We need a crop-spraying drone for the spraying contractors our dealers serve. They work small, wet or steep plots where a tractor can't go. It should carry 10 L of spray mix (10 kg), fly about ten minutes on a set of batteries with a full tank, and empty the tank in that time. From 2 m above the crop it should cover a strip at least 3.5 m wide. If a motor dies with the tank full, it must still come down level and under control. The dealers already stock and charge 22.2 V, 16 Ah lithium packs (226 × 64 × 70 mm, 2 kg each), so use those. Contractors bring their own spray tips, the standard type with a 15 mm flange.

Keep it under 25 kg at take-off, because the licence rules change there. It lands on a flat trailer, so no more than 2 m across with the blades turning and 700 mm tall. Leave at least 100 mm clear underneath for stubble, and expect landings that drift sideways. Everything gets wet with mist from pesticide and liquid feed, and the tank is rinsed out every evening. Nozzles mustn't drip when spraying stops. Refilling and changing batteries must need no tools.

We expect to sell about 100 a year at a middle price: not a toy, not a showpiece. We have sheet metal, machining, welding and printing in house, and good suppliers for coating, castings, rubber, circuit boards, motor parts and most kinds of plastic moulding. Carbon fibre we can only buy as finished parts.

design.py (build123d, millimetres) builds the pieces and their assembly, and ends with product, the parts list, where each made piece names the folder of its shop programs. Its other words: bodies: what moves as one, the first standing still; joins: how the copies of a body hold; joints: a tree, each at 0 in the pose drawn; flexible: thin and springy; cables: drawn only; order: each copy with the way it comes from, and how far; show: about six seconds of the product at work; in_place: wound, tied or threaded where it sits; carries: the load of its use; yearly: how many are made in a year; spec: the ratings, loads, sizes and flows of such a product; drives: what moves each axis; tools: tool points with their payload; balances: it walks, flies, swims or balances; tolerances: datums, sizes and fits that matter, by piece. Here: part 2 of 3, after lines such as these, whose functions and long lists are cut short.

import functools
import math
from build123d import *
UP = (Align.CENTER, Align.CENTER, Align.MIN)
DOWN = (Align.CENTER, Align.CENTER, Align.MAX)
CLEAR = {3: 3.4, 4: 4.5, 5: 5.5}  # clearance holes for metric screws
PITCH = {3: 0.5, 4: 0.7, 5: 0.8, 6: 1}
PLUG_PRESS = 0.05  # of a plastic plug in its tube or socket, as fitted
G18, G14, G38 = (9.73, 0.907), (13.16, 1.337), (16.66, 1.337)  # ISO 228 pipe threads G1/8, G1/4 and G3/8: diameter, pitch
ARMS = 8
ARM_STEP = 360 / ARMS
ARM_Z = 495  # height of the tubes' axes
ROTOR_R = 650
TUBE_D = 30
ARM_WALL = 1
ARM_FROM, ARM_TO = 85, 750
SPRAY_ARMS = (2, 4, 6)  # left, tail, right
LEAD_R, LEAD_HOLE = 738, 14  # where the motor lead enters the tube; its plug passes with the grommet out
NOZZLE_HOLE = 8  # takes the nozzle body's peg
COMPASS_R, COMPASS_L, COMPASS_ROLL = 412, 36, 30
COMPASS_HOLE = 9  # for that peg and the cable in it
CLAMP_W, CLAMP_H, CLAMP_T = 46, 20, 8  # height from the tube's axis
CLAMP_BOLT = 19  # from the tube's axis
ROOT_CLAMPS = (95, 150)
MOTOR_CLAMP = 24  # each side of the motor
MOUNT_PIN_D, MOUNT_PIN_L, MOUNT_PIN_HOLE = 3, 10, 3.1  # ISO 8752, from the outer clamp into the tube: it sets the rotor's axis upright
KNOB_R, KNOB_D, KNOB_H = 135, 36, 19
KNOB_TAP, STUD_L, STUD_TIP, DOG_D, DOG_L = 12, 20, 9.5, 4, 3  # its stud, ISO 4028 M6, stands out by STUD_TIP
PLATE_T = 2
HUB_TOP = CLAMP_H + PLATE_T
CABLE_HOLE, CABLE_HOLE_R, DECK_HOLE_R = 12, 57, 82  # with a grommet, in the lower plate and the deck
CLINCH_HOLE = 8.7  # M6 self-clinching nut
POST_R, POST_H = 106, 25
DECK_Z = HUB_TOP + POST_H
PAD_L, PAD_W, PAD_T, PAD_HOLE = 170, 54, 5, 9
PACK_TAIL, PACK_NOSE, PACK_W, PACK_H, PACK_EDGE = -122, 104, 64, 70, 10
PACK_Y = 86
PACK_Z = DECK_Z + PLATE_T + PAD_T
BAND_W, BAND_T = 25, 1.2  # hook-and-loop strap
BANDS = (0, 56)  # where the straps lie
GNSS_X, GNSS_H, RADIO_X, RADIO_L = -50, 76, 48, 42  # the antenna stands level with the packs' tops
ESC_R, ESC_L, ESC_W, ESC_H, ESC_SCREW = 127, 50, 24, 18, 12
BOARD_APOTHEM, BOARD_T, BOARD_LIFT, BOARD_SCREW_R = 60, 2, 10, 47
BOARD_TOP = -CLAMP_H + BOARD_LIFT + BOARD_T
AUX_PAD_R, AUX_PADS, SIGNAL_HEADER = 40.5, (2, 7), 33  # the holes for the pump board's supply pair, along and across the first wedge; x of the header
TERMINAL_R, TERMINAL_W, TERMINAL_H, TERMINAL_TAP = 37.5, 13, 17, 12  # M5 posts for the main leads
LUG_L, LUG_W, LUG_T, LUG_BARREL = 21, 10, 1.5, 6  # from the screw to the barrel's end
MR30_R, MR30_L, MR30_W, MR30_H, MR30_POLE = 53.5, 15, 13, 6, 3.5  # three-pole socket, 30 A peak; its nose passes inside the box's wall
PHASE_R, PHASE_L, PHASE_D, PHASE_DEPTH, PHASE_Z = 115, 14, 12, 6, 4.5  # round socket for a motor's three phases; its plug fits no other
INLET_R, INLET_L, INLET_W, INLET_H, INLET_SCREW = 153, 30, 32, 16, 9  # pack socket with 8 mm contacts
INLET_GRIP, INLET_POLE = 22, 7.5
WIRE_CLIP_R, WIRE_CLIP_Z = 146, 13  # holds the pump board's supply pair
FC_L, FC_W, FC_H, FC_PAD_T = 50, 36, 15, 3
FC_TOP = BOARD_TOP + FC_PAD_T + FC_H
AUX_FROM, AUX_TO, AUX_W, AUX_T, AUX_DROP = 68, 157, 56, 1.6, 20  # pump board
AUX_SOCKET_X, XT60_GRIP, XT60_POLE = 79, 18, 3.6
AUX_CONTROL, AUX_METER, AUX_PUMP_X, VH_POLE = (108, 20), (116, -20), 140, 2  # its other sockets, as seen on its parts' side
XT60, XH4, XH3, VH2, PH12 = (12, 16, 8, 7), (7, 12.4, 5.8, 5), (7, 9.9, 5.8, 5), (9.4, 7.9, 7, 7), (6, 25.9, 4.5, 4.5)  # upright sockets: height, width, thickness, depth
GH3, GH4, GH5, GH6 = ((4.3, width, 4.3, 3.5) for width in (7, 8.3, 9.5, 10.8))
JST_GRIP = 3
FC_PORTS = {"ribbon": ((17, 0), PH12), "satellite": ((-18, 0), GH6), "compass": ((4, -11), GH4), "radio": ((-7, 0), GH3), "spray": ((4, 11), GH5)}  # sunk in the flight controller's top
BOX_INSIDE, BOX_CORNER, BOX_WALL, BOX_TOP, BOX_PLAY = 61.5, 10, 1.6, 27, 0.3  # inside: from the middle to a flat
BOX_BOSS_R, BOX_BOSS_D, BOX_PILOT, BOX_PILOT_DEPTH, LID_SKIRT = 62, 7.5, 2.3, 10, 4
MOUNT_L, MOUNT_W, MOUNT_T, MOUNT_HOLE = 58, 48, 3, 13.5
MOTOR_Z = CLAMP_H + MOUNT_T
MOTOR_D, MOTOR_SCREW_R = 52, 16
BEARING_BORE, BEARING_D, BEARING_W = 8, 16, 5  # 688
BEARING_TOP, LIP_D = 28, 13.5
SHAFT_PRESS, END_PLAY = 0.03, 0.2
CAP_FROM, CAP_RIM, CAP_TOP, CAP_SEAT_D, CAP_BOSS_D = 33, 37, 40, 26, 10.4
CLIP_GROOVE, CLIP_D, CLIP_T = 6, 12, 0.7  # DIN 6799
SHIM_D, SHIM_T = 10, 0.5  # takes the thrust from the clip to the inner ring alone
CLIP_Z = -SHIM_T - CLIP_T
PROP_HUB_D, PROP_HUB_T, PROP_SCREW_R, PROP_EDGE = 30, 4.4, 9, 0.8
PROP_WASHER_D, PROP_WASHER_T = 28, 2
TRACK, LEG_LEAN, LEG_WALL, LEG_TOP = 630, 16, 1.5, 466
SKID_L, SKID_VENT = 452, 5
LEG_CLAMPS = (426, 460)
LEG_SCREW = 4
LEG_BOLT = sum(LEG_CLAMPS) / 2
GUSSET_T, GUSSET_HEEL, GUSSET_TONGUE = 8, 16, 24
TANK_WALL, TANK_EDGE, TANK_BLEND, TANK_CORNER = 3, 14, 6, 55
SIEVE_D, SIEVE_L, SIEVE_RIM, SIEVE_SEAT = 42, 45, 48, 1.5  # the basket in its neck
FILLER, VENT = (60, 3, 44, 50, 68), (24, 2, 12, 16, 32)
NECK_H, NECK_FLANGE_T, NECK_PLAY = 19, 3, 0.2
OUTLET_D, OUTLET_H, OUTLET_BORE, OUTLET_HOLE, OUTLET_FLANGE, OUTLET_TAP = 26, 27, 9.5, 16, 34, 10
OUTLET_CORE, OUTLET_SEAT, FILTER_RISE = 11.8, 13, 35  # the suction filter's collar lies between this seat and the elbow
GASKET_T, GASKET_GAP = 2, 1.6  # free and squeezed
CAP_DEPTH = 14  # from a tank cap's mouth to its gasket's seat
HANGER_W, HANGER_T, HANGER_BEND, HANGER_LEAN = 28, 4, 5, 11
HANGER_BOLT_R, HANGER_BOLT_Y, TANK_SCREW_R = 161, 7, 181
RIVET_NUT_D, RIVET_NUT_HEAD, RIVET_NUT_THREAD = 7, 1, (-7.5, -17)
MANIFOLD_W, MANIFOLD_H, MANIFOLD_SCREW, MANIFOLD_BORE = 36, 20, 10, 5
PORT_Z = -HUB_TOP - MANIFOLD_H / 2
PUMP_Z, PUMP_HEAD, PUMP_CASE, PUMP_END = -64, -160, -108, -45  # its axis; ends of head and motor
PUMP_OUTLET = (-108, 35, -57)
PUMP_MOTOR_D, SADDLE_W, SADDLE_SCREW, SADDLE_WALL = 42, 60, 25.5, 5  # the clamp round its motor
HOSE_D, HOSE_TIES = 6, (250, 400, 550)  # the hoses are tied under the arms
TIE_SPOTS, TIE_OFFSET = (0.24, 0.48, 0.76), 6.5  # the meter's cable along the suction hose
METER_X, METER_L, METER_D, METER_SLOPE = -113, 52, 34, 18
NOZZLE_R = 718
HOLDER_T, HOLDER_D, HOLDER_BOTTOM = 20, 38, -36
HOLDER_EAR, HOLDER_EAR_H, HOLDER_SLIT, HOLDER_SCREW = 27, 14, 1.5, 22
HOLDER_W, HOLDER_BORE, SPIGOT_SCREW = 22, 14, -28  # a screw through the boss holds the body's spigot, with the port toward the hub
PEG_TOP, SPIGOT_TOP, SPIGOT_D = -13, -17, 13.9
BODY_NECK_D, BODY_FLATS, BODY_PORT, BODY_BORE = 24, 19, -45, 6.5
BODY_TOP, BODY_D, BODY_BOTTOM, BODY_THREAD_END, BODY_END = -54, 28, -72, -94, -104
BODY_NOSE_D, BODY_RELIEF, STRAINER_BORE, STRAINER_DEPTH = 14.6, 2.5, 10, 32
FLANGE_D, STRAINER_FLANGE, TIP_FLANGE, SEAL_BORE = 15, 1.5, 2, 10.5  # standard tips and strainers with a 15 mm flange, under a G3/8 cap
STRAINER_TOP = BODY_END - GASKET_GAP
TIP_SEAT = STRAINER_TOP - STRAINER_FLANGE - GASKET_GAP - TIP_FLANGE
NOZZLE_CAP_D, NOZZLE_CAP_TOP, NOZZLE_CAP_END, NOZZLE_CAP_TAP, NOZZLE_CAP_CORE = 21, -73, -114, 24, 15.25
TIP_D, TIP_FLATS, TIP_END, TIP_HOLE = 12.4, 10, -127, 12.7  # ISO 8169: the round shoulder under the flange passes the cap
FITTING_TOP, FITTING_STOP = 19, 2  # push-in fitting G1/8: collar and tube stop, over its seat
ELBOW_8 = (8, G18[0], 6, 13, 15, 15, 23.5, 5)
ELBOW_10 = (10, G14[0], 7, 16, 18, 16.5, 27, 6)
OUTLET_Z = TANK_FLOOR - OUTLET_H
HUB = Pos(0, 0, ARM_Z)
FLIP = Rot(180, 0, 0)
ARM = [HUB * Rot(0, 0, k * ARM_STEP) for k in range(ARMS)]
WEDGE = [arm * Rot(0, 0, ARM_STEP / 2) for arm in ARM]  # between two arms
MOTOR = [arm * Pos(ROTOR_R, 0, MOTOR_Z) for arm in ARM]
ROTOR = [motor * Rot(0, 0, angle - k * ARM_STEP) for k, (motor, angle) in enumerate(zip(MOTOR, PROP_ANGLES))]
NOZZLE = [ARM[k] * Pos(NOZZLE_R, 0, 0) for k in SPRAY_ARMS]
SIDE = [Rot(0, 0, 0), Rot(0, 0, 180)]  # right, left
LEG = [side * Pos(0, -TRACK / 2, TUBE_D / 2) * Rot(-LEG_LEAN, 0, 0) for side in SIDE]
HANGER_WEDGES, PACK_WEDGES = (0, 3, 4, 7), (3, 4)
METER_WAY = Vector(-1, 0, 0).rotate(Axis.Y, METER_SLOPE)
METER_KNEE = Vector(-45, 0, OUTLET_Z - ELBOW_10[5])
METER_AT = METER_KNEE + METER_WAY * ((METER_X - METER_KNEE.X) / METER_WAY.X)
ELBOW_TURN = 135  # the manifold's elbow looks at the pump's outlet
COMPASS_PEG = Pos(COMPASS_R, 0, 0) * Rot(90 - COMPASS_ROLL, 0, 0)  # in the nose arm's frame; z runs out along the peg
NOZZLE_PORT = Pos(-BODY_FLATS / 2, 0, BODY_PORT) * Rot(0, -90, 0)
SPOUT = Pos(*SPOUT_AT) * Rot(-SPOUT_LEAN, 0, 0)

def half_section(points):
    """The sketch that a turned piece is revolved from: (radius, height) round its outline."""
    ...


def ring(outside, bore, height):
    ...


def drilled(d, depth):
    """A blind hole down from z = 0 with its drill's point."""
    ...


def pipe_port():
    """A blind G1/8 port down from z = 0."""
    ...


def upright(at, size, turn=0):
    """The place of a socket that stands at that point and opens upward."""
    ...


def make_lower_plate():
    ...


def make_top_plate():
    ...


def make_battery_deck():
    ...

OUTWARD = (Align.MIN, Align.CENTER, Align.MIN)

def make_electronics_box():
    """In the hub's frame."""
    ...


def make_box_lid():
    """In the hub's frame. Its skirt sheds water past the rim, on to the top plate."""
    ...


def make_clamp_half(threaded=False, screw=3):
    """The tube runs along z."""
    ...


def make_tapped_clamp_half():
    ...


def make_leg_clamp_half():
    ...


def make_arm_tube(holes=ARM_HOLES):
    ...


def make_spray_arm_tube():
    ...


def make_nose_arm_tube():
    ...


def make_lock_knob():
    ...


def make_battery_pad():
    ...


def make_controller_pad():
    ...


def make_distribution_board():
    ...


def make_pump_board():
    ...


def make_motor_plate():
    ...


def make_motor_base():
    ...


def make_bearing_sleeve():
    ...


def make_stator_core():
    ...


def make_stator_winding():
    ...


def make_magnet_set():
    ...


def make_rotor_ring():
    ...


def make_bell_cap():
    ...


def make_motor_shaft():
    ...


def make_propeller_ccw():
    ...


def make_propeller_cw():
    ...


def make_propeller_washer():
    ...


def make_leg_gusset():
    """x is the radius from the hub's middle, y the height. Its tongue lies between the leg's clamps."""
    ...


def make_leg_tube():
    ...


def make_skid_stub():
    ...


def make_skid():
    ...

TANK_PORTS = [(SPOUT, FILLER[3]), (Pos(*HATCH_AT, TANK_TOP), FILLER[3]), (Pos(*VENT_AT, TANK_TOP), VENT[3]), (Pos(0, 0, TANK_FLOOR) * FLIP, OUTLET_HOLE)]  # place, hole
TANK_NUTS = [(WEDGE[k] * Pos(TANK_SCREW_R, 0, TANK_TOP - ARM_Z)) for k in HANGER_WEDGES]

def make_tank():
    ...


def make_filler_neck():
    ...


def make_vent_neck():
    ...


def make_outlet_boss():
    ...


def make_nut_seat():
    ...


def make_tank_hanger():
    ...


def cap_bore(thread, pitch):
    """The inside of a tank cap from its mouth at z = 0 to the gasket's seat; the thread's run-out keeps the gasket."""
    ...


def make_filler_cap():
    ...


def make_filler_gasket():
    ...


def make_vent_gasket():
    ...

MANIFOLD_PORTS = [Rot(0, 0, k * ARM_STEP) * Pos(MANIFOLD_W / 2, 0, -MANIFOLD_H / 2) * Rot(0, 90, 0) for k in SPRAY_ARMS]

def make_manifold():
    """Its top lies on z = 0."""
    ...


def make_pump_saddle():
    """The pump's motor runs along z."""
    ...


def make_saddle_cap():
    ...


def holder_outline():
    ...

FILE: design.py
def make_nozzle_holder():
    """A slit collar; the tube runs along z, the nozzle hangs toward -y."""
    with BuildPart() as holder:
        extrude(holder_outline(), amount=HOLDER_T / 2, both=True)
        Hole(TUBE_D / 2)
        Box(HOLDER_EAR, HOLDER_SLIT, HOLDER_T, align=(Align.MIN, Align.CENTER, Align.CENTER), mode=Mode.SUBTRACT)
        with Locations(Plane((0, HOLDER_BOTTOM, 0), z_dir=(0, 1, 0))):
            Cylinder(HOLDER_BORE / 2, -HOLDER_BOTTOM, align=UP, mode=Mode.SUBTRACT)
        with Locations(Plane((0, SPIGOT_SCREW, 0), z_dir=(-1, 0, 0))):
            Cylinder(CLEAR[3] / 2, HOLDER_W, align=UP, mode=Mode.SUBTRACT)
        with Locations(Plane((HOLDER_SCREW, 0, 0), z_dir=(0, 1, 0))):
            Cylinder(CLEAR[3] / 2, HOLDER_EAR_H, align=UP, mode=Mode.SUBTRACT)
            Cylinder(1.5, HOLDER_EAR_H, align=DOWN, mode=Mode.SUBTRACT)
    return holder.part


PEG_D = NOZZLE_HOLE - 0.2
BODY_UPPER = [(PEG_D / 2 - 0.5, PEG_TOP), (PEG_D / 2, PEG_TOP - 0.5), (PEG_D / 2, SPIGOT_TOP), (SPIGOT_D / 2 - 0.8, SPIGOT_TOP), (SPIGOT_D / 2, SPIGOT_TOP - 0.8), (SPIGOT_D / 2, HOLDER_BOTTOM),
              (BODY_NECK_D / 2, HOLDER_BOTTOM), (BODY_NECK_D / 2, BODY_TOP), (BODY_D / 2, BODY_TOP - 2)]
BODY_LOWER = [(BODY_NOSE_D / 2, BODY_END), (BODY_NOSE_D / 2, BODY_THREAD_END), (G38[0] / 2, BODY_THREAD_END + 1), (G38[0] / 2, BODY_BOTTOM), (BODY_D / 2 - 3, BODY_BOTTOM), (BODY_D / 2, BODY_BOTTOM + 3)]


def make_nozzle_body():
    """Its peg enters the arm, and so places the holder; the liquid comes in at the side, in the open."""
    with BuildPart(mode=Mode.PRIVATE) as passage:
        revolve(drilled(BODY_BORE, BODY_PORT - BODY_END), Axis.Z)
    with BuildPart() as body:
        revolve(half_section([(0, PEG_TOP), *BODY_UPPER, *BODY_LOWER[::-1], (0, BODY_END)]), Axis.Z)
        z = BODY_BOTTOM - BODY_RELIEF  # the thread's run-out
        revolve(half_section([(BODY_NOSE_D / 2, z), (BODY_D, z), (BODY_D, BODY_BOTTOM), (BODY_NOSE_D / 2, BODY_BOTTOM)]), Axis.Z, mode=Mode.SUBTRACT)
        with Locations((0, 0, BODY_TOP)):
            with PolarLocations(BODY_FLATS / 2, 2):
                Box(BODY_D, BODY_D, HOLDER_BOTTOM - BODY_TOP, align=OUTWARD, mode=Mode.SUBTRACT)  # for the fitting's seal and a spanner
        with Locations(NOZZLE_PORT):
            add(pipe_port(), mode=Mode.SUBTRACT)
        with Locations(Pos(0, 0, BODY_END) * FLIP):
            Cylinder(STRAINER_BORE / 2, STRAINER_DEPTH, align=DOWN, mode=Mode.SUBTRACT)
            add(passage.part, mode=Mode.SUBTRACT)
        with Locations(Plane((0, 0, SPIGOT_SCREW), z_dir=(0, 1, 0))):
            Hole(1.5, SPIGOT_D)
    return body.part


NOZZLE_CAP_OUTLINE = [(NOZZLE_CAP_D / 2 - 2, NOZZLE_CAP_END), (NOZZLE_CAP_D / 2, NOZZLE_CAP_END + 4), (NOZZLE_CAP_D / 2, NOZZLE_CAP_TOP)]


def make_nozzle_cap():
    """Knurled outside, for wet fingers."""
    with BuildPart() as cap:
        revolve(half_section([*NOZZLE_CAP_OUTLINE, (NOZZLE_CAP_CORE / 2, NOZZLE_CAP_TOP), (NOZZLE_CAP_CORE / 2, TIP_SEAT), (TIP_HOLE / 2, TIP_SEAT), (TIP_HOLE / 2, NOZZLE_CAP_END)]), Axis.Z)
        with Locations((0, 0, NOZZLE_CAP_TOP)):
            Hole(G38[0] / 2, NOZZLE_CAP_TAP)
    return cap.part


# ---------------------------------------------------------------- bought units

def make_battery_pack():
    with BuildPart() as pack:
        with BuildSketch(Plane.XZ) as side:
            Polygon((PACK_TAIL, 0), (PACK_NOSE, 0), (PACK_NOSE, PACK_H), (PACK_TAIL + 70, PACK_H), (PACK_TAIL, PACK_H - 12), align=None)
            fillet(side.vertices().sort_by(Axis.X)[2], 150)
            fillet(side.vertices().group_by(Axis.X)[0], 28)
            fillet(side.vertices().group_by(Axis.X)[-1], PACK_EDGE + 2)
        extrude(amount=PACK_W / 2, both=True)
        fillet(pack.faces().filter_by(Plane.XZ).edges(), PACK_EDGE)
    return pack.part


def make_battery_strap():
    """Round the pack and under the deck, whose underside is z = 0."""
    height = PLATE_T + PAD_T + PACK_H
    with BuildPart() as strap:
        with BuildSketch(Plane.YZ):
            for grow, mode in ((BAND_T, Mode.ADD), (0, Mode.SUBTRACT)):
                with BuildSketch(mode=mode) as loop:
                    with Locations((0, height / 2)):
                        Rectangle(PACK_W + 2 * grow, height + 2 * grow)
                    fillet(loop.vertices().group_by(Axis.Y)[-1], PACK_EDGE + grow)
                    fillet(loop.vertices().group_by(Axis.Y)[0], 0.4 + grow)
        extrude(amount=BAND_W / 2, both=True)
    return strap.part


ESC_PORT = Pos(PHASE_R - ESC_R - PHASE_L / 2, 0, PHASE_Z + CLAMP_H) * Rot(0, -90, 0)  # the mouth of the socket for the motor's three phases; z points out of it


def phase_key(press=0):
    """The round, flatted nose of the motor's plug."""
    with BuildSketch(mode=Mode.PRIVATE) as face:
        Circle((PHASE_D - 3 + press) / 2)
        with Locations((PHASE_D / 2 - 2.5 + press / 2, 0)):
            Rectangle(PHASE_D, PHASE_D, align=(Align.MIN, Align.CENTER), mode=Mode.SUBTRACT)
    return face.sketch


def make_phase_plug():
    with BuildPart() as part:
        Cylinder(PHASE_D / 2, PHASE_L, align=UP)
        chamfer(part.edges().sort_by(Axis.Z)[-1], 1)
        extrude(phase_key(PLUG_PRESS), amount=-PHASE_DEPTH)
    return part.part


def make_speed_controller():
    with BuildPart() as esc:
        Box(ESC_L, ESC_W, ESC_H, align=UP)
        fillet(esc.edges().filter_by(Axis.Z), 2)
        with Locations((PHASE_R - ESC_R + PHASE_L / 2 + 1 + ESC_L / 2, 0, ESC_H)):
            with GridLocations(0, 4, 1, 5):
                Box(ESC_L, 2.2, 6, align=DOWN, mode=Mode.SUBTRACT)  # between the cooling fins
        with Locations((PHASE_R - ESC_R, 0, ESC_H)):
            Box(PHASE_L, PHASE_D - 4, 3, align=UP)
        with Locations(ESC_PORT):
            Cylinder(PHASE_D / 2, PHASE_L, align=DOWN)
        extrude(ESC_PORT * phase_key(), amount=-PHASE_DEPTH, mode=Mode.SUBTRACT)
        with GridLocations(2 * ESC_SCREW, 0, 2, 1):
            Hole(1.5, 6)
    return esc.part


def socket(length, width, height, depth):
    """A keyed socket that opens toward +x; it lies on z = 0."""
    with BuildPart() as part:
        Box(length, width, height, align=UP)
        chamfer(part.edges().filter_by(Axis.X).group_by(Axis.Y)[0], height / 5)
        extrude(plug_face(width, height, length / 2, height), amount=-depth, mode=Mode.SUBTRACT)
    return part.part


def plug_face(width, height, x, top):
    with BuildSketch(Plane.YZ.offset(x), mode=Mode.PRIVATE) as face:
        with Locations((0, top / 2)):
            Rectangle(width - 2, height - 2)
        chamfer(face.vertices().group_by(Axis.X)[0], height / 5)  # the key
    return face.sketch


def plug(length, width, height, depth, grip):
    """The plug for that socket, pushed home."""
    with BuildPart() as part:
        with Locations((length / 2 + grip / 2, 0, 0.5)):
            Box(grip, width, height - 1, align=UP)
        fillet(part.edges().filter_by(Axis.X), 1)
        extrude(plug_face(width + PLUG_PRESS, height + PLUG_PRESS, length / 2, height), amount=-depth)
    return part.part


def make_pack_socket():
    with BuildPart() as part:
        add(socket(INLET_L, INLET_W, INLET_H, 10))
        with Locations((-INLET_SCREW, 0, INLET_H), (0, 0, INLET_H)):
            Hole(1.5, 6)
    return part.part


def make_main_terminal():
    with BuildPart() as post:
        Box(TERMINAL_W, TERMINAL_W, TERMINAL_H, align=UP)
        chamfer(post.edges().filter_by(Axis.Z), 0.6)
        with Locations((0, 0, TERMINAL_H)):
            Hole(2.5, TERMINAL_TAP)
    return post.part


def make_cable_lug():
    """Its palm lies on z = 0, its barrel along +x."""
    with BuildPart() as lug:
        with BuildSketch():
            Circle(LUG_W / 2)
            Polygon((0, -LUG_W / 2), (LUG_W / 2, -LUG_W / 2), (LUG_L / 2, -2), (LUG_L / 2, 2), (LUG_W / 2, LUG_W / 2), (0, LUG_W / 2), align=None)
            Circle(2.65, mode=Mode.SUBTRACT)
        extrude(amount=LUG_T)
        with Locations(Plane((LUG_L, 0, LUG_BARREL / 2), z_dir=(1, 0, 0))):
            Cylinder(LUG_BARREL / 2 - 0.1, LUG_L - 8, align=DOWN)
            Cylinder(LUG_BARREL / 2 - 0.9, LUG_L / 2, align=DOWN, mode=Mode.SUBTRACT)
    return lug.part


def fc_port(name):
    """The place of a socket of the flight controller, whose underside is z = 0."""
    at, size = FC_PORTS[name]
    return upright((*at, FC_H - size[0]), size)


def make_flight_controller():
    with BuildPart() as case:
        Box(FC_L, FC_W, FC_H, align=UP)
        fillet(case.edges().filter_by(Axis.Z), 3)
        chamfer(case.edges().group_by(Axis.Z)[-1], 1)
        for name, (_, (length, width, height, depth)) in FC_PORTS.items():
            extrude(fc_port(name) * plug_face(width, height, length / 2, height), amount=-depth, mode=Mode.SUBTRACT)
    return case.part


def make_gnss_antenna():
    with BuildPart() as unit:
        revolve(half_section([(2, 0), (10, 0), (10, 3), (5, 15), (3, 15), (3, GNSS_H - 15), (24, GNSS_H - 15), (25, GNSS_H - 13), (25, GNSS_H - 5), (20, GNSS_H), (0, GNSS_H), (0, 12), (2, 12)]), Axis.Z)
    return unit.part


def make_compass():
    """In the nose arm's frame. Its saddle lines it up with the arm, and its peg sets it level."""
    with BuildPart() as unit:
        with Locations((COMPASS_R, -TUBE_D / 2 + 1, TUBE_D / 4)):
            Box(COMPASS_L, 14, 20)
        fillet(unit.edges(), 1.5)
        with Locations((COMPASS_R, 0, 0)):
            Cylinder(TUBE_D / 2, 2 * COMPASS_L, rotation=(0, 90, 0), mode=Mode.SUBTRACT)
        with Locations(COMPASS_PEG * Pos(0, 0, TUBE_D / 2 - 3)):
            Cylinder(COMPASS_HOLE / 2 - 0.05, 4, align=UP)
    return unit.part


def make_radio_receiver():
    with BuildPart() as case:
        Box(RADIO_L, 26, 12, align=UP)
        fillet(case.edges().filter_by(Axis.Z), 2)
    return case.part


def make_pump_body():
    """Head and motor, in the hub's frame."""
    x, y, z = PUMP_OUTLET
    with BuildPart() as pump:
        with BuildSketch(Plane.YZ.offset(PUMP_HEAD)):
            with Locations((0, PUMP_Z)):
                RectangleRounded(48, 48, 9)
            with Locations((y - 8, z)):
                SlotOverall(32, 16)
        extrude(amount=PUMP_CASE - PUMP_HEAD)
        with BuildSketch(Plane.YZ.offset(PUMP_CASE)):
            with Locations((0, PUMP_Z)):
                Circle(PUMP_MOTOR_D / 2)
        extrude(amount=PUMP_END - PUMP_CASE)
        chamfer(pump.faces().sort_by(Axis.X)[-1].edges(), 2)
        with Locations(Plane((PUMP_HEAD, 0, PUMP_Z), z_dir=(-1, 0, 0))):
            Cylinder(9, 8, align=UP)  # push-in inlet
            Cylinder(5, 16, mode=Mode.SUBTRACT)
            Cylinder(3.5, 14, align=DOWN, mode=Mode.SUBTRACT)
            with Locations((0, 0, -12)):
                Cylinder(15, 6, align=DOWN, mode=Mode.SUBTRACT)  # pumping chamber
            with Locations((0, 0, -24)):
                Cylinder(4.05, PUMP_END - PUMP_HEAD - 27, align=DOWN, mode=Mode.SUBTRACT)  # shaft bore
                Cylinder(12, 14, align=DOWN, mode=Mode.SUBTRACT)  # crank case
            with Locations((0, 0, PUMP_HEAD - PUMP_CASE - 6)):
                Cylinder(13.5, 46, align=DOWN, mode=Mode.SUBTRACT)  # round the armature
        with Locations(Plane(PUMP_OUTLET, z_dir=(1, 0, 0))):
            Hole(4, 16)  # push-in outlet
            Hole(2.75, x - PUMP_HEAD - 12)
        with Locations(Plane((PUMP_HEAD + 15, 0, z), z_dir=(0, 1, 0))):
            Cylinder(2.5, y, align=UP, mode=Mode.SUBTRACT)
    return pump.part


def make_pump_rotor():
    with BuildPart() as rotor:
        with Locations(Plane((PUMP_HEAD, 0, PUMP_Z), z_dir=(1, 0, 0))):
            with Locations((0, 0, 26)):
                Cylinder(4, PUMP_END - PUMP_HEAD - 29.1, align=UP)
            with Locations((1.5, 0, 26)):
                Cylinder(9.5, 10, align=UP)  # eccentric with its bearing
            with Locations((0, 0, PUMP_CASE - PUMP_HEAD + 6.1)):
                Cylinder(13, 45.8, align=UP)  # armature
    return rotor.part


def make_flow_meter():
    """The liquid runs along z."""
    end, r = METER_L / 2, METER_D / 2
    with BuildPart() as meter:
        revolve(half_section([(5, end), (10, end), (11, end - 4), (r - 3, end - 6), (r, end - 10), (r, 10 - end), (r - 3, 6 - end), (11, 4 - end), (10, -end), (5, -end),
                              (5, 16 - end), (3.5, 16 - end), (3.5, end - 16), (5, end - 16)]), Axis.Z)
        with Locations((0, r - 2, 0)):
            Box(16, 10, 18)  # Hall sensor
    return meter.part


def hose(d, bore, points, bend):
    with BuildPart() as tube:
        with BuildLine() as route:
            FilletPolyline(points, radius=bend)
        with BuildSketch(Plane(points[0], z_dir=Vector(points[1]) - Vector(points[0]))):
            Circle(d / 2)
            Circle(bore / 2, mode=Mode.SUBTRACT)
        sweep(path=route.line)
    return tube.part


def make_sump_hose():
    return hose(10, 7, [(-ELBOW_10[7], 0, METER_KNEE.Z), METER_KNEE, METER_AT - METER_WAY * (METER_L / 2 - 16)], 80)


SUCTION_WAY = [METER_AT + METER_WAY * (METER_L / 2 - 16), METER_AT + METER_WAY * 62, (-214, -40, 228), (-229, -50, 290), (-226, -4, 362), (-206, 0, ARM_Z + PUMP_Z), (PUMP_HEAD + 8, 0, ARM_Z + PUMP_Z)]
SUCTION_BENDS = [70, 130, 80, 100, 40]


def make_suction_hose():
    return hose(10, 7, SUCTION_WAY, SUCTION_BENDS)


def on_suction_hose(share):
    """A place on the hose's axis: z runs along it, and x points at the meter's cable."""
    route = Wire(FilletPolyline(SUCTION_WAY, radius=SUCTION_BENDS).edges())
    along = route % share
    return Plane(route @ share, x_dir=Vector(0, 1, 0) - along * along.Y, z_dir=along).location


def make_pressure_hose():
    x, y, z = PUMP_OUTLET
    way = Vector(1, 0, 0).rotate(Axis.Z, ELBOW_TURN)
    return hose(8, 5.5, [(x - 16, y, z), way * (y / way.Y) + Vector(0, 0, z), way * ELBOW_8[7] + Vector(0, 0, z)], 40)


def make_arm_hose():
    """From the manifold over the top of the leg, along the arm's underside and below the motor's clamps to the nozzle."""
    under = -(TUBE_D + HOSE_D) / 2
    return hose(HOSE_D, 4, [(MANIFOLD_W / 2 + FITTING_STOP, 0, PORT_Z), (140, 0, PORT_Z), (215, 0, under), (590, 0, under), (665, 0, BODY_PORT), (NOZZLE_R - BODY_FLATS / 2 - FITTING_STOP, 0, BODY_PORT)], 60)


def make_push_in_fitting():
    r = G18[0] / 2
    with BuildPart() as fitting:
        revolve(half_section([(2.25, -6), (r - 0.6, -6), (r, -5.4), (r, 0), (5.9, 0), (5.9, 16), (5.3, 16.5), (4, 16.5), (4, 17.6), (5, 17.6), (5, FITTING_TOP), (HOSE_D / 2, FITTING_TOP),
                              (HOSE_D / 2, FITTING_STOP), (2.25, FITTING_STOP)]), Axis.Z)
        with BuildSketch():
            RegularPolygon(6.5, 6, major_radius=False)
            Circle(4, mode=Mode.SUBTRACT)
        extrude(amount=5)
    return fitting.part


def make_elbow(size):
    tube, thread, length, flats, body, rise, reach, stop = size
    with BuildPart() as elbow:
        with BuildSketch():
            RegularPolygon(flats / 2, 6, major_radius=False)
        extrude(amount=5)
        Cylinder(thread / 2, length, align=DOWN)
        Cylinder(flats / 2 - 0.5, rise, align=UP)
        with Locations(Plane((0, 0, rise), z_dir=(1, 0, 0))):
            with Locations((0, 0, -body / 2)):
                Cylinder(body / 2, reach - 3 + body / 2, align=UP)
            fillet(elbow.faces().filter_by(Plane.YZ).sort_by(SortBy.AREA)[-2:].sort_by(Axis.X)[0].edges(), 0.4)
            Cylinder(tube / 2 + 2, reach, align=UP)  # release collar
            Cylinder(0.35 * tube, reach, align=UP, mode=Mode.SUBTRACT)
            with Locations((0, 0, stop)):
                Cylinder(tube / 2, reach, align=UP, mode=Mode.SUBTRACT)
        with Locations((0, 0, rise + 0.4 * tube)):
            Cylinder(0.33 * tube, rise + tube + length, align=DOWN, mode=Mode.SUBTRACT)
    return elbow.part


def make_strainer():
    """Mesh cup with its check valve; the flange seats on z = 0."""
    with BuildPart() as strainer:
        revolve(half_section([(2, -STRAINER_FLANGE), (FLANGE_D / 2, -STRAINER_FLANGE), (FLANGE_D / 2, 0), (4.8, 0), (4.8, 3), (4.2, 3), (4.2, 27), (2, 27)]), Axis.Z)
    return strainer.part


def make_filler_sieve():
    """Its rim lies on z = 0. The mesh over its windows is left out"""
    r, rim = SIEVE_D / 2, SIEVE_RIM / 2 - 0.2
    with BuildPart() as sieve:
        revolve(half_section([(r - 1, 1.2), (rim, 1.2), (rim, 0), (r, 0), (r - 2, -SIEVE_L), (0, -SIEVE_L), (0, 1 - SIEVE_L), (r - 3, 1 - SIEVE_L)]), Axis.Z)
        with Locations((0, 0, 3 - SIEVE_L)):
            with PolarLocations(r, 6):
                Box(r / 2, 15, SIEVE_L - 14, align=UP, mode=Mode.SUBTRACT)
    return sieve.part


def make_suction_filter():
    """In the outlet boss's frame; it stands up into the tank. The mesh over its windows is left out"""
    r, collar, seat, tip = OUTLET_BORE / 2 - 0.1, OUTLET_CORE / 2 - 0.1, OUTLET_H - OUTLET_SEAT, -TANK_WALL - FILTER_RISE
    with BuildPart() as thimble:
        revolve(half_section([(0, tip), (r, tip), (r, seat), (collar, seat), (collar, OUTLET_H - ELBOW_10[2]), (r - 1, OUTLET_H - ELBOW_10[2]), (r - 1, tip + 1), (0, tip + 1)]), Axis.Z)
        with Locations((0, 0, tip + 2)):
            with PolarLocations(r, 4):
                Box(r, 4, FILTER_RISE - 2, align=UP, mode=Mode.SUBTRACT)
    return thimble.part


def make_spray_tip():
    top = TIP_SEAT + TIP_FLANGE
    with BuildPart() as tip:
        revolve(half_section([(2.5, top), (FLANGE_D / 2, top), (FLANGE_D / 2, TIP_SEAT), (TIP_D / 2, TIP_SEAT), (TIP_D / 2, NOZZLE_CAP_END - 6), (TIP_FLATS / 2, TIP_END + 4), (TIP_FLATS / 2 - 1.5, TIP_END),
                              (0.6, TIP_END), (0.6, TIP_END + 3), (2.5, TIP_END + 6)]), Axis.Z)
        with Locations((0, 0, TIP_END)):
            with PolarLocations(TIP_FLATS / 2, 2):
                Box(TIP_D, TIP_D, NOZZLE_CAP_END - 1 - TIP_END, align=OUTWARD, mode=Mode.SUBTRACT)  # by which the fan is aimed
        with BuildSketch(Plane.XZ):
            Polygon((-1, TIP_END), (1, TIP_END), (0, TIP_END + 2.5), align=None)  # the groove that spreads the fan
        extrude(amount=TIP_D, both=True, mode=Mode.SUBTRACT)
    return tip.part


def make_breather_cap():
    with BuildPart() as cap:
        revolve(half_section([*cap_bore(*VENT[:2]), (1.5, CAP_DEPTH), (1.5, 34), (10, 34), (16, 28), (16, 0)]), Axis.Z)
    return cap.part


def make_rivet_nut():
    start, end = RIVET_NUT_THREAD
    with BuildPart() as nut:
        revolve(half_section([(2.8, RIVET_NUT_HEAD), (5, RIVET_NUT_HEAD), (5, 0), (RIVET_NUT_D / 2, 0), (RIVET_NUT_D / 2, end - 1.5), (3, end - 2), (0, end - 2), (0, end), (2.5, end), (2.5, start), (2.8, start)]), Axis.Z)
    return nut.part


def make_grommet():
    """It follows the tube, whose axis is x."""
    r = TUBE_D / 2
    with BuildPart() as grommet:
        Cylinder(r + 2, 20, rotation=(0, 90, 0))
        Cylinder(r - ARM_WALL - 2, 20, rotation=(0, 90, 0), mode=Mode.SUBTRACT)
        Cylinder(LEAD_HOLE / 2 + 2, TUBE_D, align=UP, mode=Mode.INTERSECT)
        with BuildPart(mode=Mode.SUBTRACT):
            Cylinder(r, 20, rotation=(0, 90, 0))
            Cylinder(r - ARM_WALL, 20, rotation=(0, 90, 0), mode=Mode.SUBTRACT)
            Hole(LEAD_HOLE / 2, TUBE_D)
        Hole(LEAD_HOLE / 2 - 2, TUBE_D)
    return grommet.part


def make_plate_grommet():
    """The plate lies under z = 0."""
    bore, flange = CABLE_HOLE - 4, 2
    with BuildPart() as grommet:
        with Locations((0, 0, flange / 2), (0, 0, -PLATE_T - flange / 2)):
            Cylinder(CABLE_HOLE / 2 + flange, flange)
        fillet(grommet.edges(), 0.4 * flange)
        Cylinder(CABLE_HOLE / 2, PLATE_T, align=DOWN)
        Hole(bore / 2)
        fillet([e for e in grommet.edges().filter_by(GeomType.CIRCLE) if abs(e.radius - bore / 2) < 0.01], 0.2 * flange)
    return grommet.part


def make_cable_tie(big=5, small=TIE_OFFSET - 5):
    """Round a hose or tube on z and a thinner line beside it, toward +x; their radii."""
    apart = big + small
    c = (big - small) / apart
    s = math.sqrt(1 - c * c)
    with BuildPart() as tie:
        with BuildSketch():
            with Locations((-big - 2.3, 0)):
                Rectangle(3.6, 5)  # the head
            for grow, mode in ((1, Mode.ADD), (0, Mode.SUBTRACT)):
                a, b = big + grow, small + grow
                Circle(a, mode=mode)
                Polygon((a * c, -a * s), (apart + b * c, -b * s), (apart + b * c, b * s), (a * c, a * s), align=None, mode=mode)
                with Locations((apart, 0)):
                    Circle(b, mode=mode)
        extrude(amount=1.25, both=True)
    return tie.part


def make_cable_clip():
    """It hangs under z = 0; two wires run through it along x."""
    with BuildPart() as clip:
        Box(16, 16, 2, align=DOWN)
        Box(8, 10, CLAMP_H - WIRE_CLIP_Z + 3, align=DOWN)
        with BuildSketch(Plane.YZ):
            with Locations((0, WIRE_CLIP_Z - CLAMP_H)):
                SlotOverall(7, 3)
        extrude(amount=8, both=True, mode=Mode.SUBTRACT)
    return clip.part


def make_tube_bush():
    """Keeps the leads off the tube's cut edge."""
    r = TUBE_D / 2 - ARM_WALL + PLUG_PRESS / 2
    with BuildPart() as bush:
        revolve(half_section([(r - 0.7, -1.5), (TUBE_D / 2, -1.5), (TUBE_D / 2, 0), (r, 0), (r, 13), (r - 0.6, 14), (r - 1.4, 14), (r - 1.4, -0.8)]), Axis.Z)
    return bush.part


def make_skid_plug():
    r = TUBE_D / 2 - LEG_WALL + PLUG_PRESS / 2
    ribs = [p for z in (-3, -6, -9, -12) for p in ((r - 1.2, z + 0.9), (r, z + 0.9), (r, z), (r - 1.2, z))]
    with BuildPart() as part:
        revolve(half_section([(0, 4), (TUBE_D / 2 - 1.5, 4), (TUBE_D / 2, 2.5), (TUBE_D / 2, 0), (r - 1.2, 0), *ribs, (r - 1.2, -13), (r - 2.8, -13), (r - 2.8, 0), (0, 0)]), Axis.Z)
    return part.part


# ---------------------------------------------------------------- standard parts

def make_cap_screw(d, length):
    head, key = {3: (5.5, 2.5), 4: (7, 3)}[d]
    with BuildPart() as screw:
        revolve(half_section([(0, d), (head / 2 - 0.3, d), (head / 2, d - 0.3), (head / 2, 0), (d / 2, 0), (d / 2, 0.4 - length), (d / 2 - 0.4, -length), (0, -length)]), Axis.Z)
        with BuildSketch(Plane.XY.offset(d)):
            RegularPolygon(key / 2, 6, major_radius=False)
        extrude(amount=-0.55 * d, mode=Mode.SUBTRACT)
    return screw.part


def make_button_screw(d, length):
    head, key = {3: (5.7, 2), 4: (7.6, 2.5), 5: (9.5, 3)}[d]
    top = 0.55 * d
    with BuildPart() as screw:
        with BuildSketch(Plane.XZ):
            with BuildLine():
                Polyline((head / 2, 0.15 * top), (head / 2, 0), (d / 2, 0), (d / 2, 0.4 - length), (d / 2 - 0.4, -length), (0, -length), (0, top), (0.65 * key, top))
                RadiusArc((0.65 * key, top), (head / 2, 0.15 * top), 0.65 * head)
            make_face()
        revolve(axis=Axis.Z)
        with BuildSketch(Plane.XY.offset(top)):
            RegularPolygon(key / 2, 6, major_radius=False)
        extrude(amount=-0.6 * top, mode=Mode.SUBTRACT)
    return screw.part


def make_lid_screw():
    """Pan head, 2.9 x 9.5, for plastics."""
    with BuildPart() as screw:
        revolve(half_section([(0, 2.4), (1.8, 2.4), (2.75, 1.4), (2.75, 0), (1.45, 0), (1.45, -7.2), (0.3, -9.5), (0, -9.5)]), Axis.Z)
        with Locations((0, 0, 2.4)):
            with PolarLocations(0, 2, 0, 180):
                Box(3, 0.7, 1.5, align=DOWN, mode=Mode.SUBTRACT)
    return screw.part


def make_mount_pin():
    """Slotted, as fitted; it runs down from z = 0."""
    r = MOUNT_PIN_D / 2
    with BuildPart() as pin:
        revolve(half_section([(r - 0.6, 0), (r - 0.2, 0), (r, -0.6), (r, 0.6 - MOUNT_PIN_L), (r - 0.2, -MOUNT_PIN_L), (r - 0.6, -MOUNT_PIN_L)]), Axis.Z)
        with Locations((0, -r, 0)):
            Box(0.4, MOUNT_PIN_D, MOUNT_PIN_L, align=DOWN, mode=Mode.SUBTRACT)
    return pin.part


def make_lock_nut(d):
    flats = {3: 5.5, 4: 7}[d]
    with BuildPart() as nut:
        with BuildSketch():
            RegularPolygon(flats / 2, 6, major_radius=False)
        extrude(amount=0.8 * d)
        Cylinder(0.45 * flats, d + 1, align=UP)
        Hole(d / 2)
    return nut.part


def make_knob_stud():
    """Its dog point ends at z = 0."""
    with BuildPart() as stud:
        revolve(half_section([(0, 0), (DOG_D / 2 - 0.3, 0), (DOG_D / 2, 0.3), (DOG_D / 2, DOG_L), (2.5, DOG_L), (3, DOG_L + 0.5), (3, STUD_L), (0, STUD_L)]), Axis.Z)
        with BuildSketch(Plane.XY.offset(STUD_L)):
            RegularPolygon(1.5, 6, major_radius=False)
        extrude(amount=-3.5, mode=Mode.SUBTRACT)
    return stud.part


def make_clinch_nut():
    with BuildPart() as nut:
        Cylinder(5.5, 4, align=UP)
        Cylinder(CLINCH_HOLE / 2, 0.9, align=DOWN)
        Hole(3)
    return nut.part


def make_e_clip():
    with BuildPart() as clip:
        with BuildSketch():
            Circle(CLIP_D / 2)
            Circle(CLIP_GROOVE / 2, mode=Mode.SUBTRACT)
            Polygon((0, -2.6), (CLIP_D / 4, -2.6), (CLIP_D / 2, -3.2), (CLIP_D / 2, 3.2), (CLIP_D / 4, 2.6), (0, 2.6), align=None, mode=Mode.SUBTRACT)
        extrude(amount=CLIP_T)
    return clip.part


if __name__ == "__main__":
    clamp, tapped_clamp, leg_clamp, tube, spray_tube, knob = make_clamp_half(), make_tapped_clamp_half(), make_leg_clamp_half(), make_arm_tube(), make_spray_arm_tube(), make_lock_knob()
    gusset, leg, hanger, nut_seat, filler_neck, filler_gasket, filler_cap = make_leg_gusset(), make_leg_tube(), make_tank_hanger(), make_nut_seat(), make_filler_neck(), make_filler_gasket(), make_filler_cap()
    mount, base, sleeve, core, winding = make_motor_plate(), make_motor_base(), make_bearing_sleeve(), make_stator_core(), make_stator_winding()
    magnets, rotor_ring, bell, shaft, e_clip = make_magnet_set(), make_rotor_ring(), make_bell_cap(), make_motor_shaft(), make_e_clip()
    ccw, cw, washer, grommet, esc = make_propeller_ccw(), make_propeller_cw(), make_propeller_washer(), make_grommet(), make_speed_controller()
    outer_ring, inner_ring, shim = ring(BEARING_D, 11, BEARING_W), ring(10.6, BEARING_BORE, BEARING_W), ring(SHIM_D, BEARING_BORE + 0.1, SHIM_T)
    stub, skid, skid_plug, rivet_nut, bush, plate_grommet = make_skid_stub(), make_skid(), make_skid_plug(), make_rivet_nut(), make_tube_bush(), make_plate_grommet()
    holder, nozzle_body, nozzle_cap, strainer, tip, seal = make_nozzle_holder(), make_nozzle_body(), make_nozzle_cap(), make_strainer(), make_spray_tip(), ring(FLANGE_D, SEAL_BORE, GASKET_T)
    fitting, arm_hose, pack, strap, pad = make_push_in_fitting(), make_arm_hose(), make_battery_pack(), make_battery_strap(), make_battery_pad()
    tie, hose_tie, mount_pin, terminal, lug = make_cable_tie(), make_cable_tie(TUBE_D / 2, HOSE_D / 2), make_mount_pin(), make_main_terminal(), make_cable_lug()
    esc_socket, esc_plug, phase_plug = socket(MR30_L, MR30_W, MR30_H, 6), plug(MR30_L, MR30_W, MR30_H, 6, MR30_L), make_phase_plug()
    pack_socket, pack_plug, ribbon_plug = make_pack_socket(), plug(INLET_L, INLET_W, INLET_H, 10, INLET_GRIP), plug(*PH12, JST_GRIP)
    bolt, m3x8, m3x12, m3x30, m4x50, m4x55 = (make_cap_screw(*size) for size in ((3, 50), (3, 8), (3, 12), (3, 30), (LEG_SCREW, 50), (4, 55)))
    m3x6, m4x12, m4x16, m5x10, m5x20 = (make_button_screw(*size) for size in ((3, 6), (4, 12), (4, 16), (5, 10), (5, 20)))

    stud, lid_screw, nut3, nut4, clinch = make_knob_stud(), make_lid_screw(), make_lock_nut(3), make_lock_nut(4), make_clinch_nut()
    post, board_spacer, aux_spacer = ring(8, 4, POST_H), ring(6, 3, BOARD_LIFT), ring(6, 3, AUX_DROP)

    # A clamp's frame has the tube along x and the bolts along z
    roots = [arm * Pos(r, 0, 0) for arm in ARM for r in ROOT_CLAMPS]
    mounts = [arm * Pos(ROTOR_R + side * MOTOR_CLAMP, 0, 0) for arm in ARM for side in (-1, 1)]
    knees = [place * Plane((0, 0, s), x_dir=(0, 0, 1), z_dir=(0, -1, 0)).location for place in LEG for s in LEG_CLAMPS]
    half = Plane((-CLAMP_T / 2, 0, 0), x_dir=(0, 1, 0), z_dir=(1, 0, 0)).location
    bolts = lambda clamps, z: [place * Pos(0, side * CLAMP_BOLT, z) for place in clamps for side in (-1, 1)]
    nutted = [place for n, place in enumerate(roots) if n // 2 % 2 or n == ARMS + 1]  # the other bolts carry legs, pump and pump board
    saddle = roots[ARMS] * Pos(0, 0, PUMP_Z)  # under the tail arm's inner clamp
    diagonal = lambda r, z: [ARM[k] * Pos(r, 0, z) for k in range(1, ARMS, 2)]
    hanger_bolts = lambda z: [WEDGE[k] * Pos(HANGER_BOLT_R, side * HANGER_BOLT_Y, z) for k in HANGER_WEDGES for side in (-1, 1)]
    under, across = HUB * Pos(0, 0, -HUB_TOP), Rot(0, 90, 0)
    aux = under * Pos(0, 0, -AUX_DROP) * FLIP
    aux_inlet, control_port, meter_port, pump_port = (aux * upright((*at, AUX_T), size, turn) for at, size, turn in (
        ((AUX_SOCKET_X, 0), XT60, 180), (AUX_CONTROL, XH4, 90), (AUX_METER, XH3, 90), ((AUX_PUMP_X, 0), VH2, 0)))
    throttle_port, controller = HUB * upright((SIGNAL_HEADER, 0, BOARD_TOP), PH12), HUB * Pos(0, 0, FC_TOP - FC_H)
    terminals = [WEDGE[k] * Pos(TERMINAL_R, 0, BOARD_TOP) for k in PACK_WEDGES]
    pack_inlets = [WEDGE[k] * Pos(INLET_R, 0, CLAMP_H - INLET_H) for k in PACK_WEDGES]
    packs = [HUB * Pos(0, side * PACK_Y, 0) for side in (1, -1)]
    *fillers, vent, outlet = (place for place, _ in TANK_PORTS)
    mouth, screwed_on, squeezed = Pos(0, 0, NECK_H), Pos(0, 0, GASKET_GAP - CAP_DEPTH), Pos(0, 0, (GASKET_GAP - GASKET_T) / 2)

    assembly = Compound(children=[
        under * make_lower_plate(),  # Lower plate-1
        HUB * Pos(0, 0, CLAMP_H) * make_top_plate(),  # Top plate-1
        *[place * turn * half * clamp for turn in (FLIP, Rot(0, 0, 0)) for place in roots],  # Clamp half
        *[place * FLIP * half * clamp for place in mounts],  # Clamp half
        *[place * turn * half * leg_clamp for turn in (FLIP, Rot(0, 0, 0)) for place in knees],  # Leg clamp half
        *[place * half * tapped_clamp for place in mounts],  # Tapped clamp half
        *[place * Pos(0, 0, CLAMP_H) * mount_pin for place in mounts[1::2]],  # Mount pin
        *[place * bolt for place in bolts(roots, HUB_TOP)],  # Clamp bolt
        *[place * m4x50 for place in bolts(knees, CLAMP_H)],  # Leg clamp bolt
        *[place * FLIP * m3x30 for place in bolts(mounts, -CLAMP_H)],  # Mount screw
        *[place * FLIP * nut3 for place in bolts(nutted, -HUB_TOP)],  # Lock nut M3
        ARM[0] * make_nose_arm_tube(),  # Nose arm tube-1
        ARM[0] * make_compass(),  # Compass-1
        *[arm * tube for arm in ARM[1::2]],  # Arm tube
        *[ARM[k] * spray_tube for k in SPRAY_ARMS],  # Spray arm tube
        *[arm * Pos(LEAD_R, 0, 0) * grommet for arm in ARM],  # Grommet
        *[arm * Pos(ARM_FROM, 0, 0) * across * bush for arm in ARM],  # Tube bush
        *[arm * Pos(KNOB_R, 0, CLAMP_H) * FLIP * clinch for arm in ARM],  # Clinch nut
        *[arm * Pos(KNOB_R, 0, HUB_TOP) * knob for arm in ARM],  # Lock knob
        *[arm * Pos(KNOB_R, 0, HUB_TOP - STUD_TIP) * stud for arm in ARM],  # Knob stud
        *[place * Pos(0, 0, -MOUNT_T) * mount for place in MOTOR],  # Motor plate
        *[place * base for place in MOTOR],  # Motor base
        *[place * Rot(0, 0, 45 + 90 * n) * Pos(MOTOR_SCREW_R, 0, -MOUNT_T) * FLIP * m3x8 for place in MOTOR for n in range(4)],  # Screw M3x8
        *[place * m3x8 for place in bolts(mounts, MOTOR_Z)],  # Screw M3x8
        *[place * Pos(0, 0, z) * outer_ring for place in MOTOR for z in (END_PLAY, BEARING_TOP - BEARING_W)],  # Bearing outer ring
        *[place * Pos(0, 0, z) * inner_ring for place in MOTOR for z in (END_PLAY, BEARING_TOP - BEARING_W)],  # Bearing inner ring
        *[place * Pos(0, 0, END_PLAY + BEARING_W) * sleeve for place in MOTOR],  # Bearing sleeve
        *[place * core for place in MOTOR],  # Stator core
        *[place * winding for place in MOTOR],  # Stator winding
        *[place * magnets for place in ROTOR],  # Magnet set
        *[place * rotor_ring for place in ROTOR],  # Rotor ring
        *[place * bell for place in ROTOR],  # Bell cap
        *[place * shaft for place in ROTOR],  # Motor shaft
        *[place * Pos(0, 0, -SHIM_T) * shim for place in MOTOR],  # Thrust shim
        *[place * Pos(0, 0, CLIP_Z) * e_clip for place in MOTOR],  # E-clip
        *[place * Pos(0, 0, CAP_TOP) * ccw for place in ROTOR[::2]],  # Propeller CCW
        *[place * Pos(0, 0, CAP_TOP) * cw for place in ROTOR[1::2]],  # Propeller CW
        *[place * Pos(0, 0, CAP_TOP + PROP_HUB_T) * washer for place in ROTOR],  # Propeller washer
        *[place * Pos(side * PROP_SCREW_R, 0, CAP_TOP + PROP_HUB_T + PROP_WASHER_T) * m3x12 for place in ROTOR for side in (-1, 1)],  # Screw M3x12
        *[side * under * Plane((x + GUSSET_T / 2, 0, 0), x_dir=(0, -1, 0), z_dir=(-1, 0, 0)).location * gusset for side in SIDE for x in (-CLAMP_BOLT, CLAMP_BOLT)],  # Leg gusset
        LEG[0] * leg,  # Right leg-1
        LEG[1] * leg,  # Left leg-1
        *[place * stub for place in LEG],  # Skid stub
        *[place * skid for place in LEG],  # Skid
        *[place * Rot(0, side * 90, 0) * Pos(0, 0, SKID_L / 2) * skid_plug for place in LEG for side in (-1, 1)],  # Skid plug
        *[place * Pos(CLAMP_W / 2, 0, LEG_BOLT) * across * m4x55 for place in LEG],  # Leg bolt
        *[place * Pos(-CLAMP_W / 2, 0, LEG_BOLT) * across * FLIP * nut4 for place in LEG],  # Lock nut M4
        *[WEDGE[k] * Pos(0, 0, -HUB_TOP) * hanger for k in HANGER_WEDGES],  # Tank hanger
        *[place * m4x16 for place in hanger_bolts(-CLAMP_H)],  # Hanger bolt
        *[place * FLIP * nut4 for place in hanger_bolts(-HUB_TOP - HANGER_T)],  # Lock nut M4
        Pos(0, 0, 0) * make_tank(),  # Tank-1
        *[place * nut_seat for place in TANK_NUTS],  # Nut seat
        *[place * Pos(0, 0, NECK_FLANGE_T) * rivet_nut for place in TANK_NUTS],  # Rivet nut
        *[place * Pos(0, 0, NECK_FLANGE_T + RIVET_NUT_HEAD + HANGER_T) * m5x20 for place in TANK_NUTS],  # Tank screw
        *[place * filler_neck for place in fillers],  # Filler neck
        *[place * mouth * squeezed * filler_gasket for place in fillers],  # Filler gasket
        *[place * mouth * screwed_on * filler_cap for place in fillers],  # Filler cap
        SPOUT * mouth * Pos(0, 0, -SIEVE_SEAT) * make_filler_sieve(),  # Filler sieve-1
        vent * make_vent_neck(),  # Vent neck-1
        vent * mouth * squeezed * make_vent_gasket(),  # Vent gasket-1
        vent * mouth * screwed_on * make_breather_cap(),  # Breather cap-1
        outlet * make_outlet_boss(),  # Outlet boss-1
        outlet * make_suction_filter(),  # Suction filter-1
        Pos(0, 0, OUTLET_Z) * Rot(0, 180, 0) * make_elbow(ELBOW_10),  # Outlet elbow-1
        Pos(0, 0, 0) * make_sump_hose(),  # Sump hose-1
        Plane(METER_AT, x_dir=METER_WAY.cross(Vector(0, 1, 0)), z_dir=METER_WAY).location * make_flow_meter(),  # Flow meter-1
        Pos(0, 0, 0) * make_suction_hose(),  # Suction hose-1
        *[on_suction_hose(share) * tie for share in TIE_SPOTS],  # Cable tie
        saddle * half * make_pump_saddle(),  # Pump saddle-1
        saddle * FLIP * half * make_saddle_cap(),  # Saddle cap-1
        *[saddle * Pos(0, side * SADDLE_SCREW, -CLAMP_H) * FLIP * m3x30 for side in (-1, 1)],  # Mount screw
        HUB * make_pump_body(),  # Pump body-1
        HUB * make_pump_rotor(),  # Pump rotor-1
        HUB * make_pressure_hose(),  # Pressure hose-1
        under * make_manifold(),  # Manifold-1
        under * Pos(0, 0, -MANIFOLD_H) * Rot(0, 0, ELBOW_TURN) * FLIP * make_elbow(ELBOW_8),  # Manifold elbow-1
        *[under * port * fitting for port in MANIFOLD_PORTS],  # Push-in fitting
        *[ARM[k] * arm_hose for k in SPRAY_ARMS],  # Arm hose
        *[ARM[k] * Pos(r, 0, 0) * across * hose_tie for k in SPRAY_ARMS for r in HOSE_TIES],  # Hose tie
        *[place * NOZZLE_PORT * fitting for place in NOZZLE],  # Push-in fitting
        *[place * Plane.YZ.location * holder for place in NOZZLE],  # Nozzle holder
        *[place * Pos(0, HOLDER_SCREW, HOLDER_EAR_H / 2) * m3x12 for place in NOZZLE],  # Screw M3x12
        *[place * Pos(0, -HOLDER_W / 2, SPIGOT_SCREW) * Rot(90, 0, 0) * m3x12 for place in NOZZLE],  # Screw M3x12
        *[HUB * Pos(side * MANIFOLD_SCREW, side * MANIFOLD_SCREW, BOX_WALL - CLAMP_H) * m3x12 for side in (-1, 1)],  # Screw M3x12
        *[place * nozzle_body for place in NOZZLE],  # Nozzle body
        *[place * Pos(0, 0, STRAINER_TOP) * strainer for place in NOZZLE],  # Strainer
        *[place * Pos(0, 0, z) * squeezed * seal for z in (TIP_SEAT + TIP_FLANGE, STRAINER_TOP) for place in NOZZLE],  # Nozzle seal
        *[place * Rot(0, 0, -k * ARM_STEP) * tip for k, place in zip(SPRAY_ARMS, NOZZLE)],  # Spray tip
        *[place * nozzle_cap for place in NOZZLE],  # Nozzle cap
        *[place * Pos(ESC_R, 0, -CLAMP_H) * esc for place in WEDGE],  # Speed controller
        *[place * Pos(ESC_R + side * ESC_SCREW, 0, -HUB_TOP) * FLIP * m3x6 for place in WEDGE for side in (-1, 1)],  # Screw M3x6
        *[place * board_spacer for place in diagonal(BOARD_SCREW_R, -CLAMP_H)],  # Board spacer
        *[place * FLIP * m3x6 for place in diagonal(BOARD_SCREW_R, -HUB_TOP)],  # Screw M3x6
        HUB * Pos(0, 0, BOARD_TOP - BOARD_T) * make_distribution_board(),  # Distribution board-1
        *[place * m3x6 for place in diagonal(BOARD_SCREW_R, BOARD_TOP)],  # Screw M3x6
        *[place * Pos(MR30_R, 0, BOARD_TOP) * esc_socket for place in WEDGE],  # Motor socket
        *[place * Pos(MR30_R, 0, BOARD_TOP) * esc_plug for place in WEDGE],  # Motor plug
        *[place * Pos(ESC_R, 0, -CLAMP_H) * ESC_PORT * phase_plug for place in WEDGE],  # Phase plug
        *[place * terminal for place in terminals],  # Main terminal
        *[place * Pos(0, 0, TERMINAL_H) * lug for place in terminals],  # Cable lug
        *[place * Pos(0, 0, TERMINAL_H + LUG_T) * m5x10 for place in terminals],  # Terminal screw
        HUB * Pos(0, 0, BOARD_TOP) * make_controller_pad(),  # Controller pad-1
        controller * make_flight_controller(),  # Flight controller-1
        controller * fc_port("satellite") * plug(*GH6, JST_GRIP),  # Satellite plug-1
        controller * fc_port("compass") * plug(*GH4, JST_GRIP),  # Compass plug-1
        controller * fc_port("radio") * plug(*GH3, JST_GRIP),  # Radio plug-1
        controller * fc_port("spray") * plug(*GH5, JST_GRIP),  # Spray plug-1
        HUB * make_electronics_box(),  # Electronics box-1
        HUB * make_box_lid(),  # Box lid-1
        *[place * lid_screw for place in diagonal(BOX_BOSS_R, BOX_TOP + BOX_WALL)],  # Lid screw
        *[place * aux_spacer for place in bolts(roots[:2], -HUB_TOP - AUX_DROP)],  # Pump board spacer
        aux * make_pump_board(),  # Pump board-1
        *[place * FLIP * m3x6 for place in bolts(roots[:2], -HUB_TOP - AUX_DROP - AUX_T)],  # Screw M3x6
        aux_inlet * socket(*XT60),  # Pump board socket-1
        aux_inlet * plug(*XT60, XT60_GRIP),  # Pump board plug-1
        control_port * socket(*XH4),  # Control socket-1
        control_port * plug(*XH4, JST_GRIP),  # Control plug-1
        meter_port * socket(*XH3),  # Meter socket-1
        meter_port * plug(*XH3, JST_GRIP),  # Meter plug-1
        pump_port * socket(*VH2),  # Pump socket-1
        pump_port * plug(*VH2, JST_GRIP),  # Pump plug-1
        throttle_port * socket(*PH12),  # Throttle socket-1
        *[place * ribbon_plug for place in (throttle_port, controller * fc_port("ribbon"))],  # Throttle plug
        *[place * pack_socket for place in pack_inlets],  # Pack socket
        *[place * Pos(x, 0, INLET_H + PLATE_T) * m3x6 for place in pack_inlets for x in (-INLET_SCREW, 0)],  # Screw M3x6
        *[place * pack_plug for place in pack_inlets],  # Pack plug
        *[place * post for place in diagonal(POST_R, HUB_TOP)],  # Deck post
        *[place * FLIP * m4x12 for place in diagonal(POST_R, CLAMP_H)],  # Screw M4x12
        HUB * Pos(0, 0, DECK_Z) * make_battery_deck(),  # Battery deck-1
        *[place * m4x12 for place in diagonal(POST_R, DECK_Z + PLATE_T)],  # Screw M4x12
        *[place * plate_grommet for place in (HUB * Pos(CABLE_HOLE_R, 0, -CLAMP_H), *(HUB * Pos(side * DECK_HOLE_R, 0, DECK_Z + PLATE_T) for side in (-1, 1)))],  # Plate grommet
        WEDGE[0] * Pos(WIRE_CLIP_R, 0, CLAMP_H) * make_cable_clip(),  # Cable clip-1
        HUB * Pos(GNSS_X, 0, DECK_Z + PLATE_T) * make_gnss_antenna(),  # GNSS antenna-1
        HUB * Pos(GNSS_X, 0, DECK_Z) * FLIP * m4x12,  # Screw M4x12
        HUB * Pos(RADIO_X, 0, DECK_Z + PLATE_T) * make_radio_receiver(),  # Radio receiver-1
        *[place * Pos(0, 0, PACK_Z - PAD_T) * pad for place in packs],  # Battery pad
        *[place * Pos(0, 0, PACK_Z) * pack for place in packs],  # Battery pack
        *[place * Pos(x, 0, DECK_Z) * strap for place in packs for x in BANDS],  # Battery strap
    ])


def many(name, first, last=None):
    """The copies first to last of a piece; with one number, that many."""
    return [f"{name}-{n}" for n in (range(first, last + 1) if last else range(1, first + 1))]


def made(folder, material, finish, **more):
    return {"folder": folder, "material": material, "finish": finish, **more}


def bought(name, material, finish, grams, **more):
    return {"bought": name, "material": material, "finish": finish, "grams": grams, **more}


def thread(male, d, start, end, pitch=None):
    return {"male": male, "d": d, "pitch": pitch or PITCH[d], "from": list(start), "to": list(end)}


def axial(male, d, start, end, pitch=None):
    return thread(male, d, (0, 0, start), (0, 0, end), pitch)


def point(place, at=(0, 0, 0)):
    return [round(v, 2) for v in (place * Pos(*at)).position]


def way(place, along):
    return [round(v, 4) for v in (place * Pos(*along)).position - place.position]


def put(copies, side=None, travel=30):
    return {"put": [copies] if isinstance(copies, str) else copies, **({"from": side, "travel": travel} if side else {})}


def lead(d, finish, corners, place=Pos(0, 0, 0)):
    """A cable from corner to corner, bent at a little over three diameters' radius."""
    route = FilletPolyline([(place * Pos(*corner)).position for corner in corners], radius=3.05 * d)
    edges = Wire(route.edges()).order_edges()
    spots = [(edges[0], 0)] + [(edge, t) for edge in edges for t in ((0.5, 1) if edge.geom_type == GeomType.CIRCLE else (1,))]
    return {"d": d, "finish": finish, "through": [["frame", [round(v, 2) for v in edge @ t], [round(v, 3) for v in edge % t]] for edge, t in spots]}


ABOVE, BELOW = [0, 0, 1], [0, 0, -1]
ALLOY, GREY, BLACK, BRIGHT = "aluminium 6061-T6", "#7a8087 anodised", "#24272b anodised", "anodised aluminium"
MILKY = "#ecebe2 plastic"
RED_WIRE, BLACK_WIRE, WHITE_WIRE = "#c8501e rubber", "black rubber", "white rubber"
STATOR = "wound stator 4520, 24 slots, 190 KV, 44 V 1300 W, varnished"
BEARING = "ball bearing 688-2RS C3, 8 x 16 x 5"  # C3 keeps some clearance once the outer ring is pressed in
PUMP = "diaphragm pump with DC motor 48 V 60 W, 3.5 L/min at 3.5 bar, with bypass safety valve 4.5 bar, IP67, push-in ports"
ACETAL = "acetal (POM)"
SMALL_PORTS = {"Throttle": "PH twelve-pole", "Control": "XH four-pole", "Meter": "XH three-pole", "Pump": "VH two-pole"}
FC_PLUGS = {"Satellite": "six", "Compass": "four", "Radio": "three", "Spray": "five"}  # no two are alike
AUX_PORTS = ("Pump board", "Control", "Meter", "Pump")
TUBES = ["Nose arm tube-1", *(f"Spray arm tube-{SPRAY_ARMS.index(k) + 1}" if k in SPRAY_ARMS else f"Arm tube-{k // 2 + 1}" for k in range(1, ARMS))]
LEGS = ["Right leg-1", "Left leg-1"]
PROPS = [f"Propeller {'CW' if k % 2 else 'CCW'}-{k // 2 + 1}" for k in range(ARMS)]
ROTORS = range(1, ARMS + 1)
ROW = 2 * ARMS  # clamp halves are numbered in rows: under the roots, over the roots, under the motors
ESC_END = ESC_R - ESC_L / 2
AUX_Z = -HUB_TOP - AUX_DROP - AUX_T  # the pump board's parts hang from here
PHASES = ((-1.75, -1), (0, 2), (1.75, -1))  # a motor's three wires lie in a triangle: across the arm, and toward the outside of their loop
PHASE_TURN, LINK_R = 72.5, 78  # where they turn back in the hub, and where the series link does
OVER_RIBBON, SPRAY_CABLE_X = 21.5, BOX_INSIDE - 2.2


def in_wedge(k, along, across, z):
    return point(Rot(0, 0, (k + 0.5) * ARM_STEP), (along, across, z))
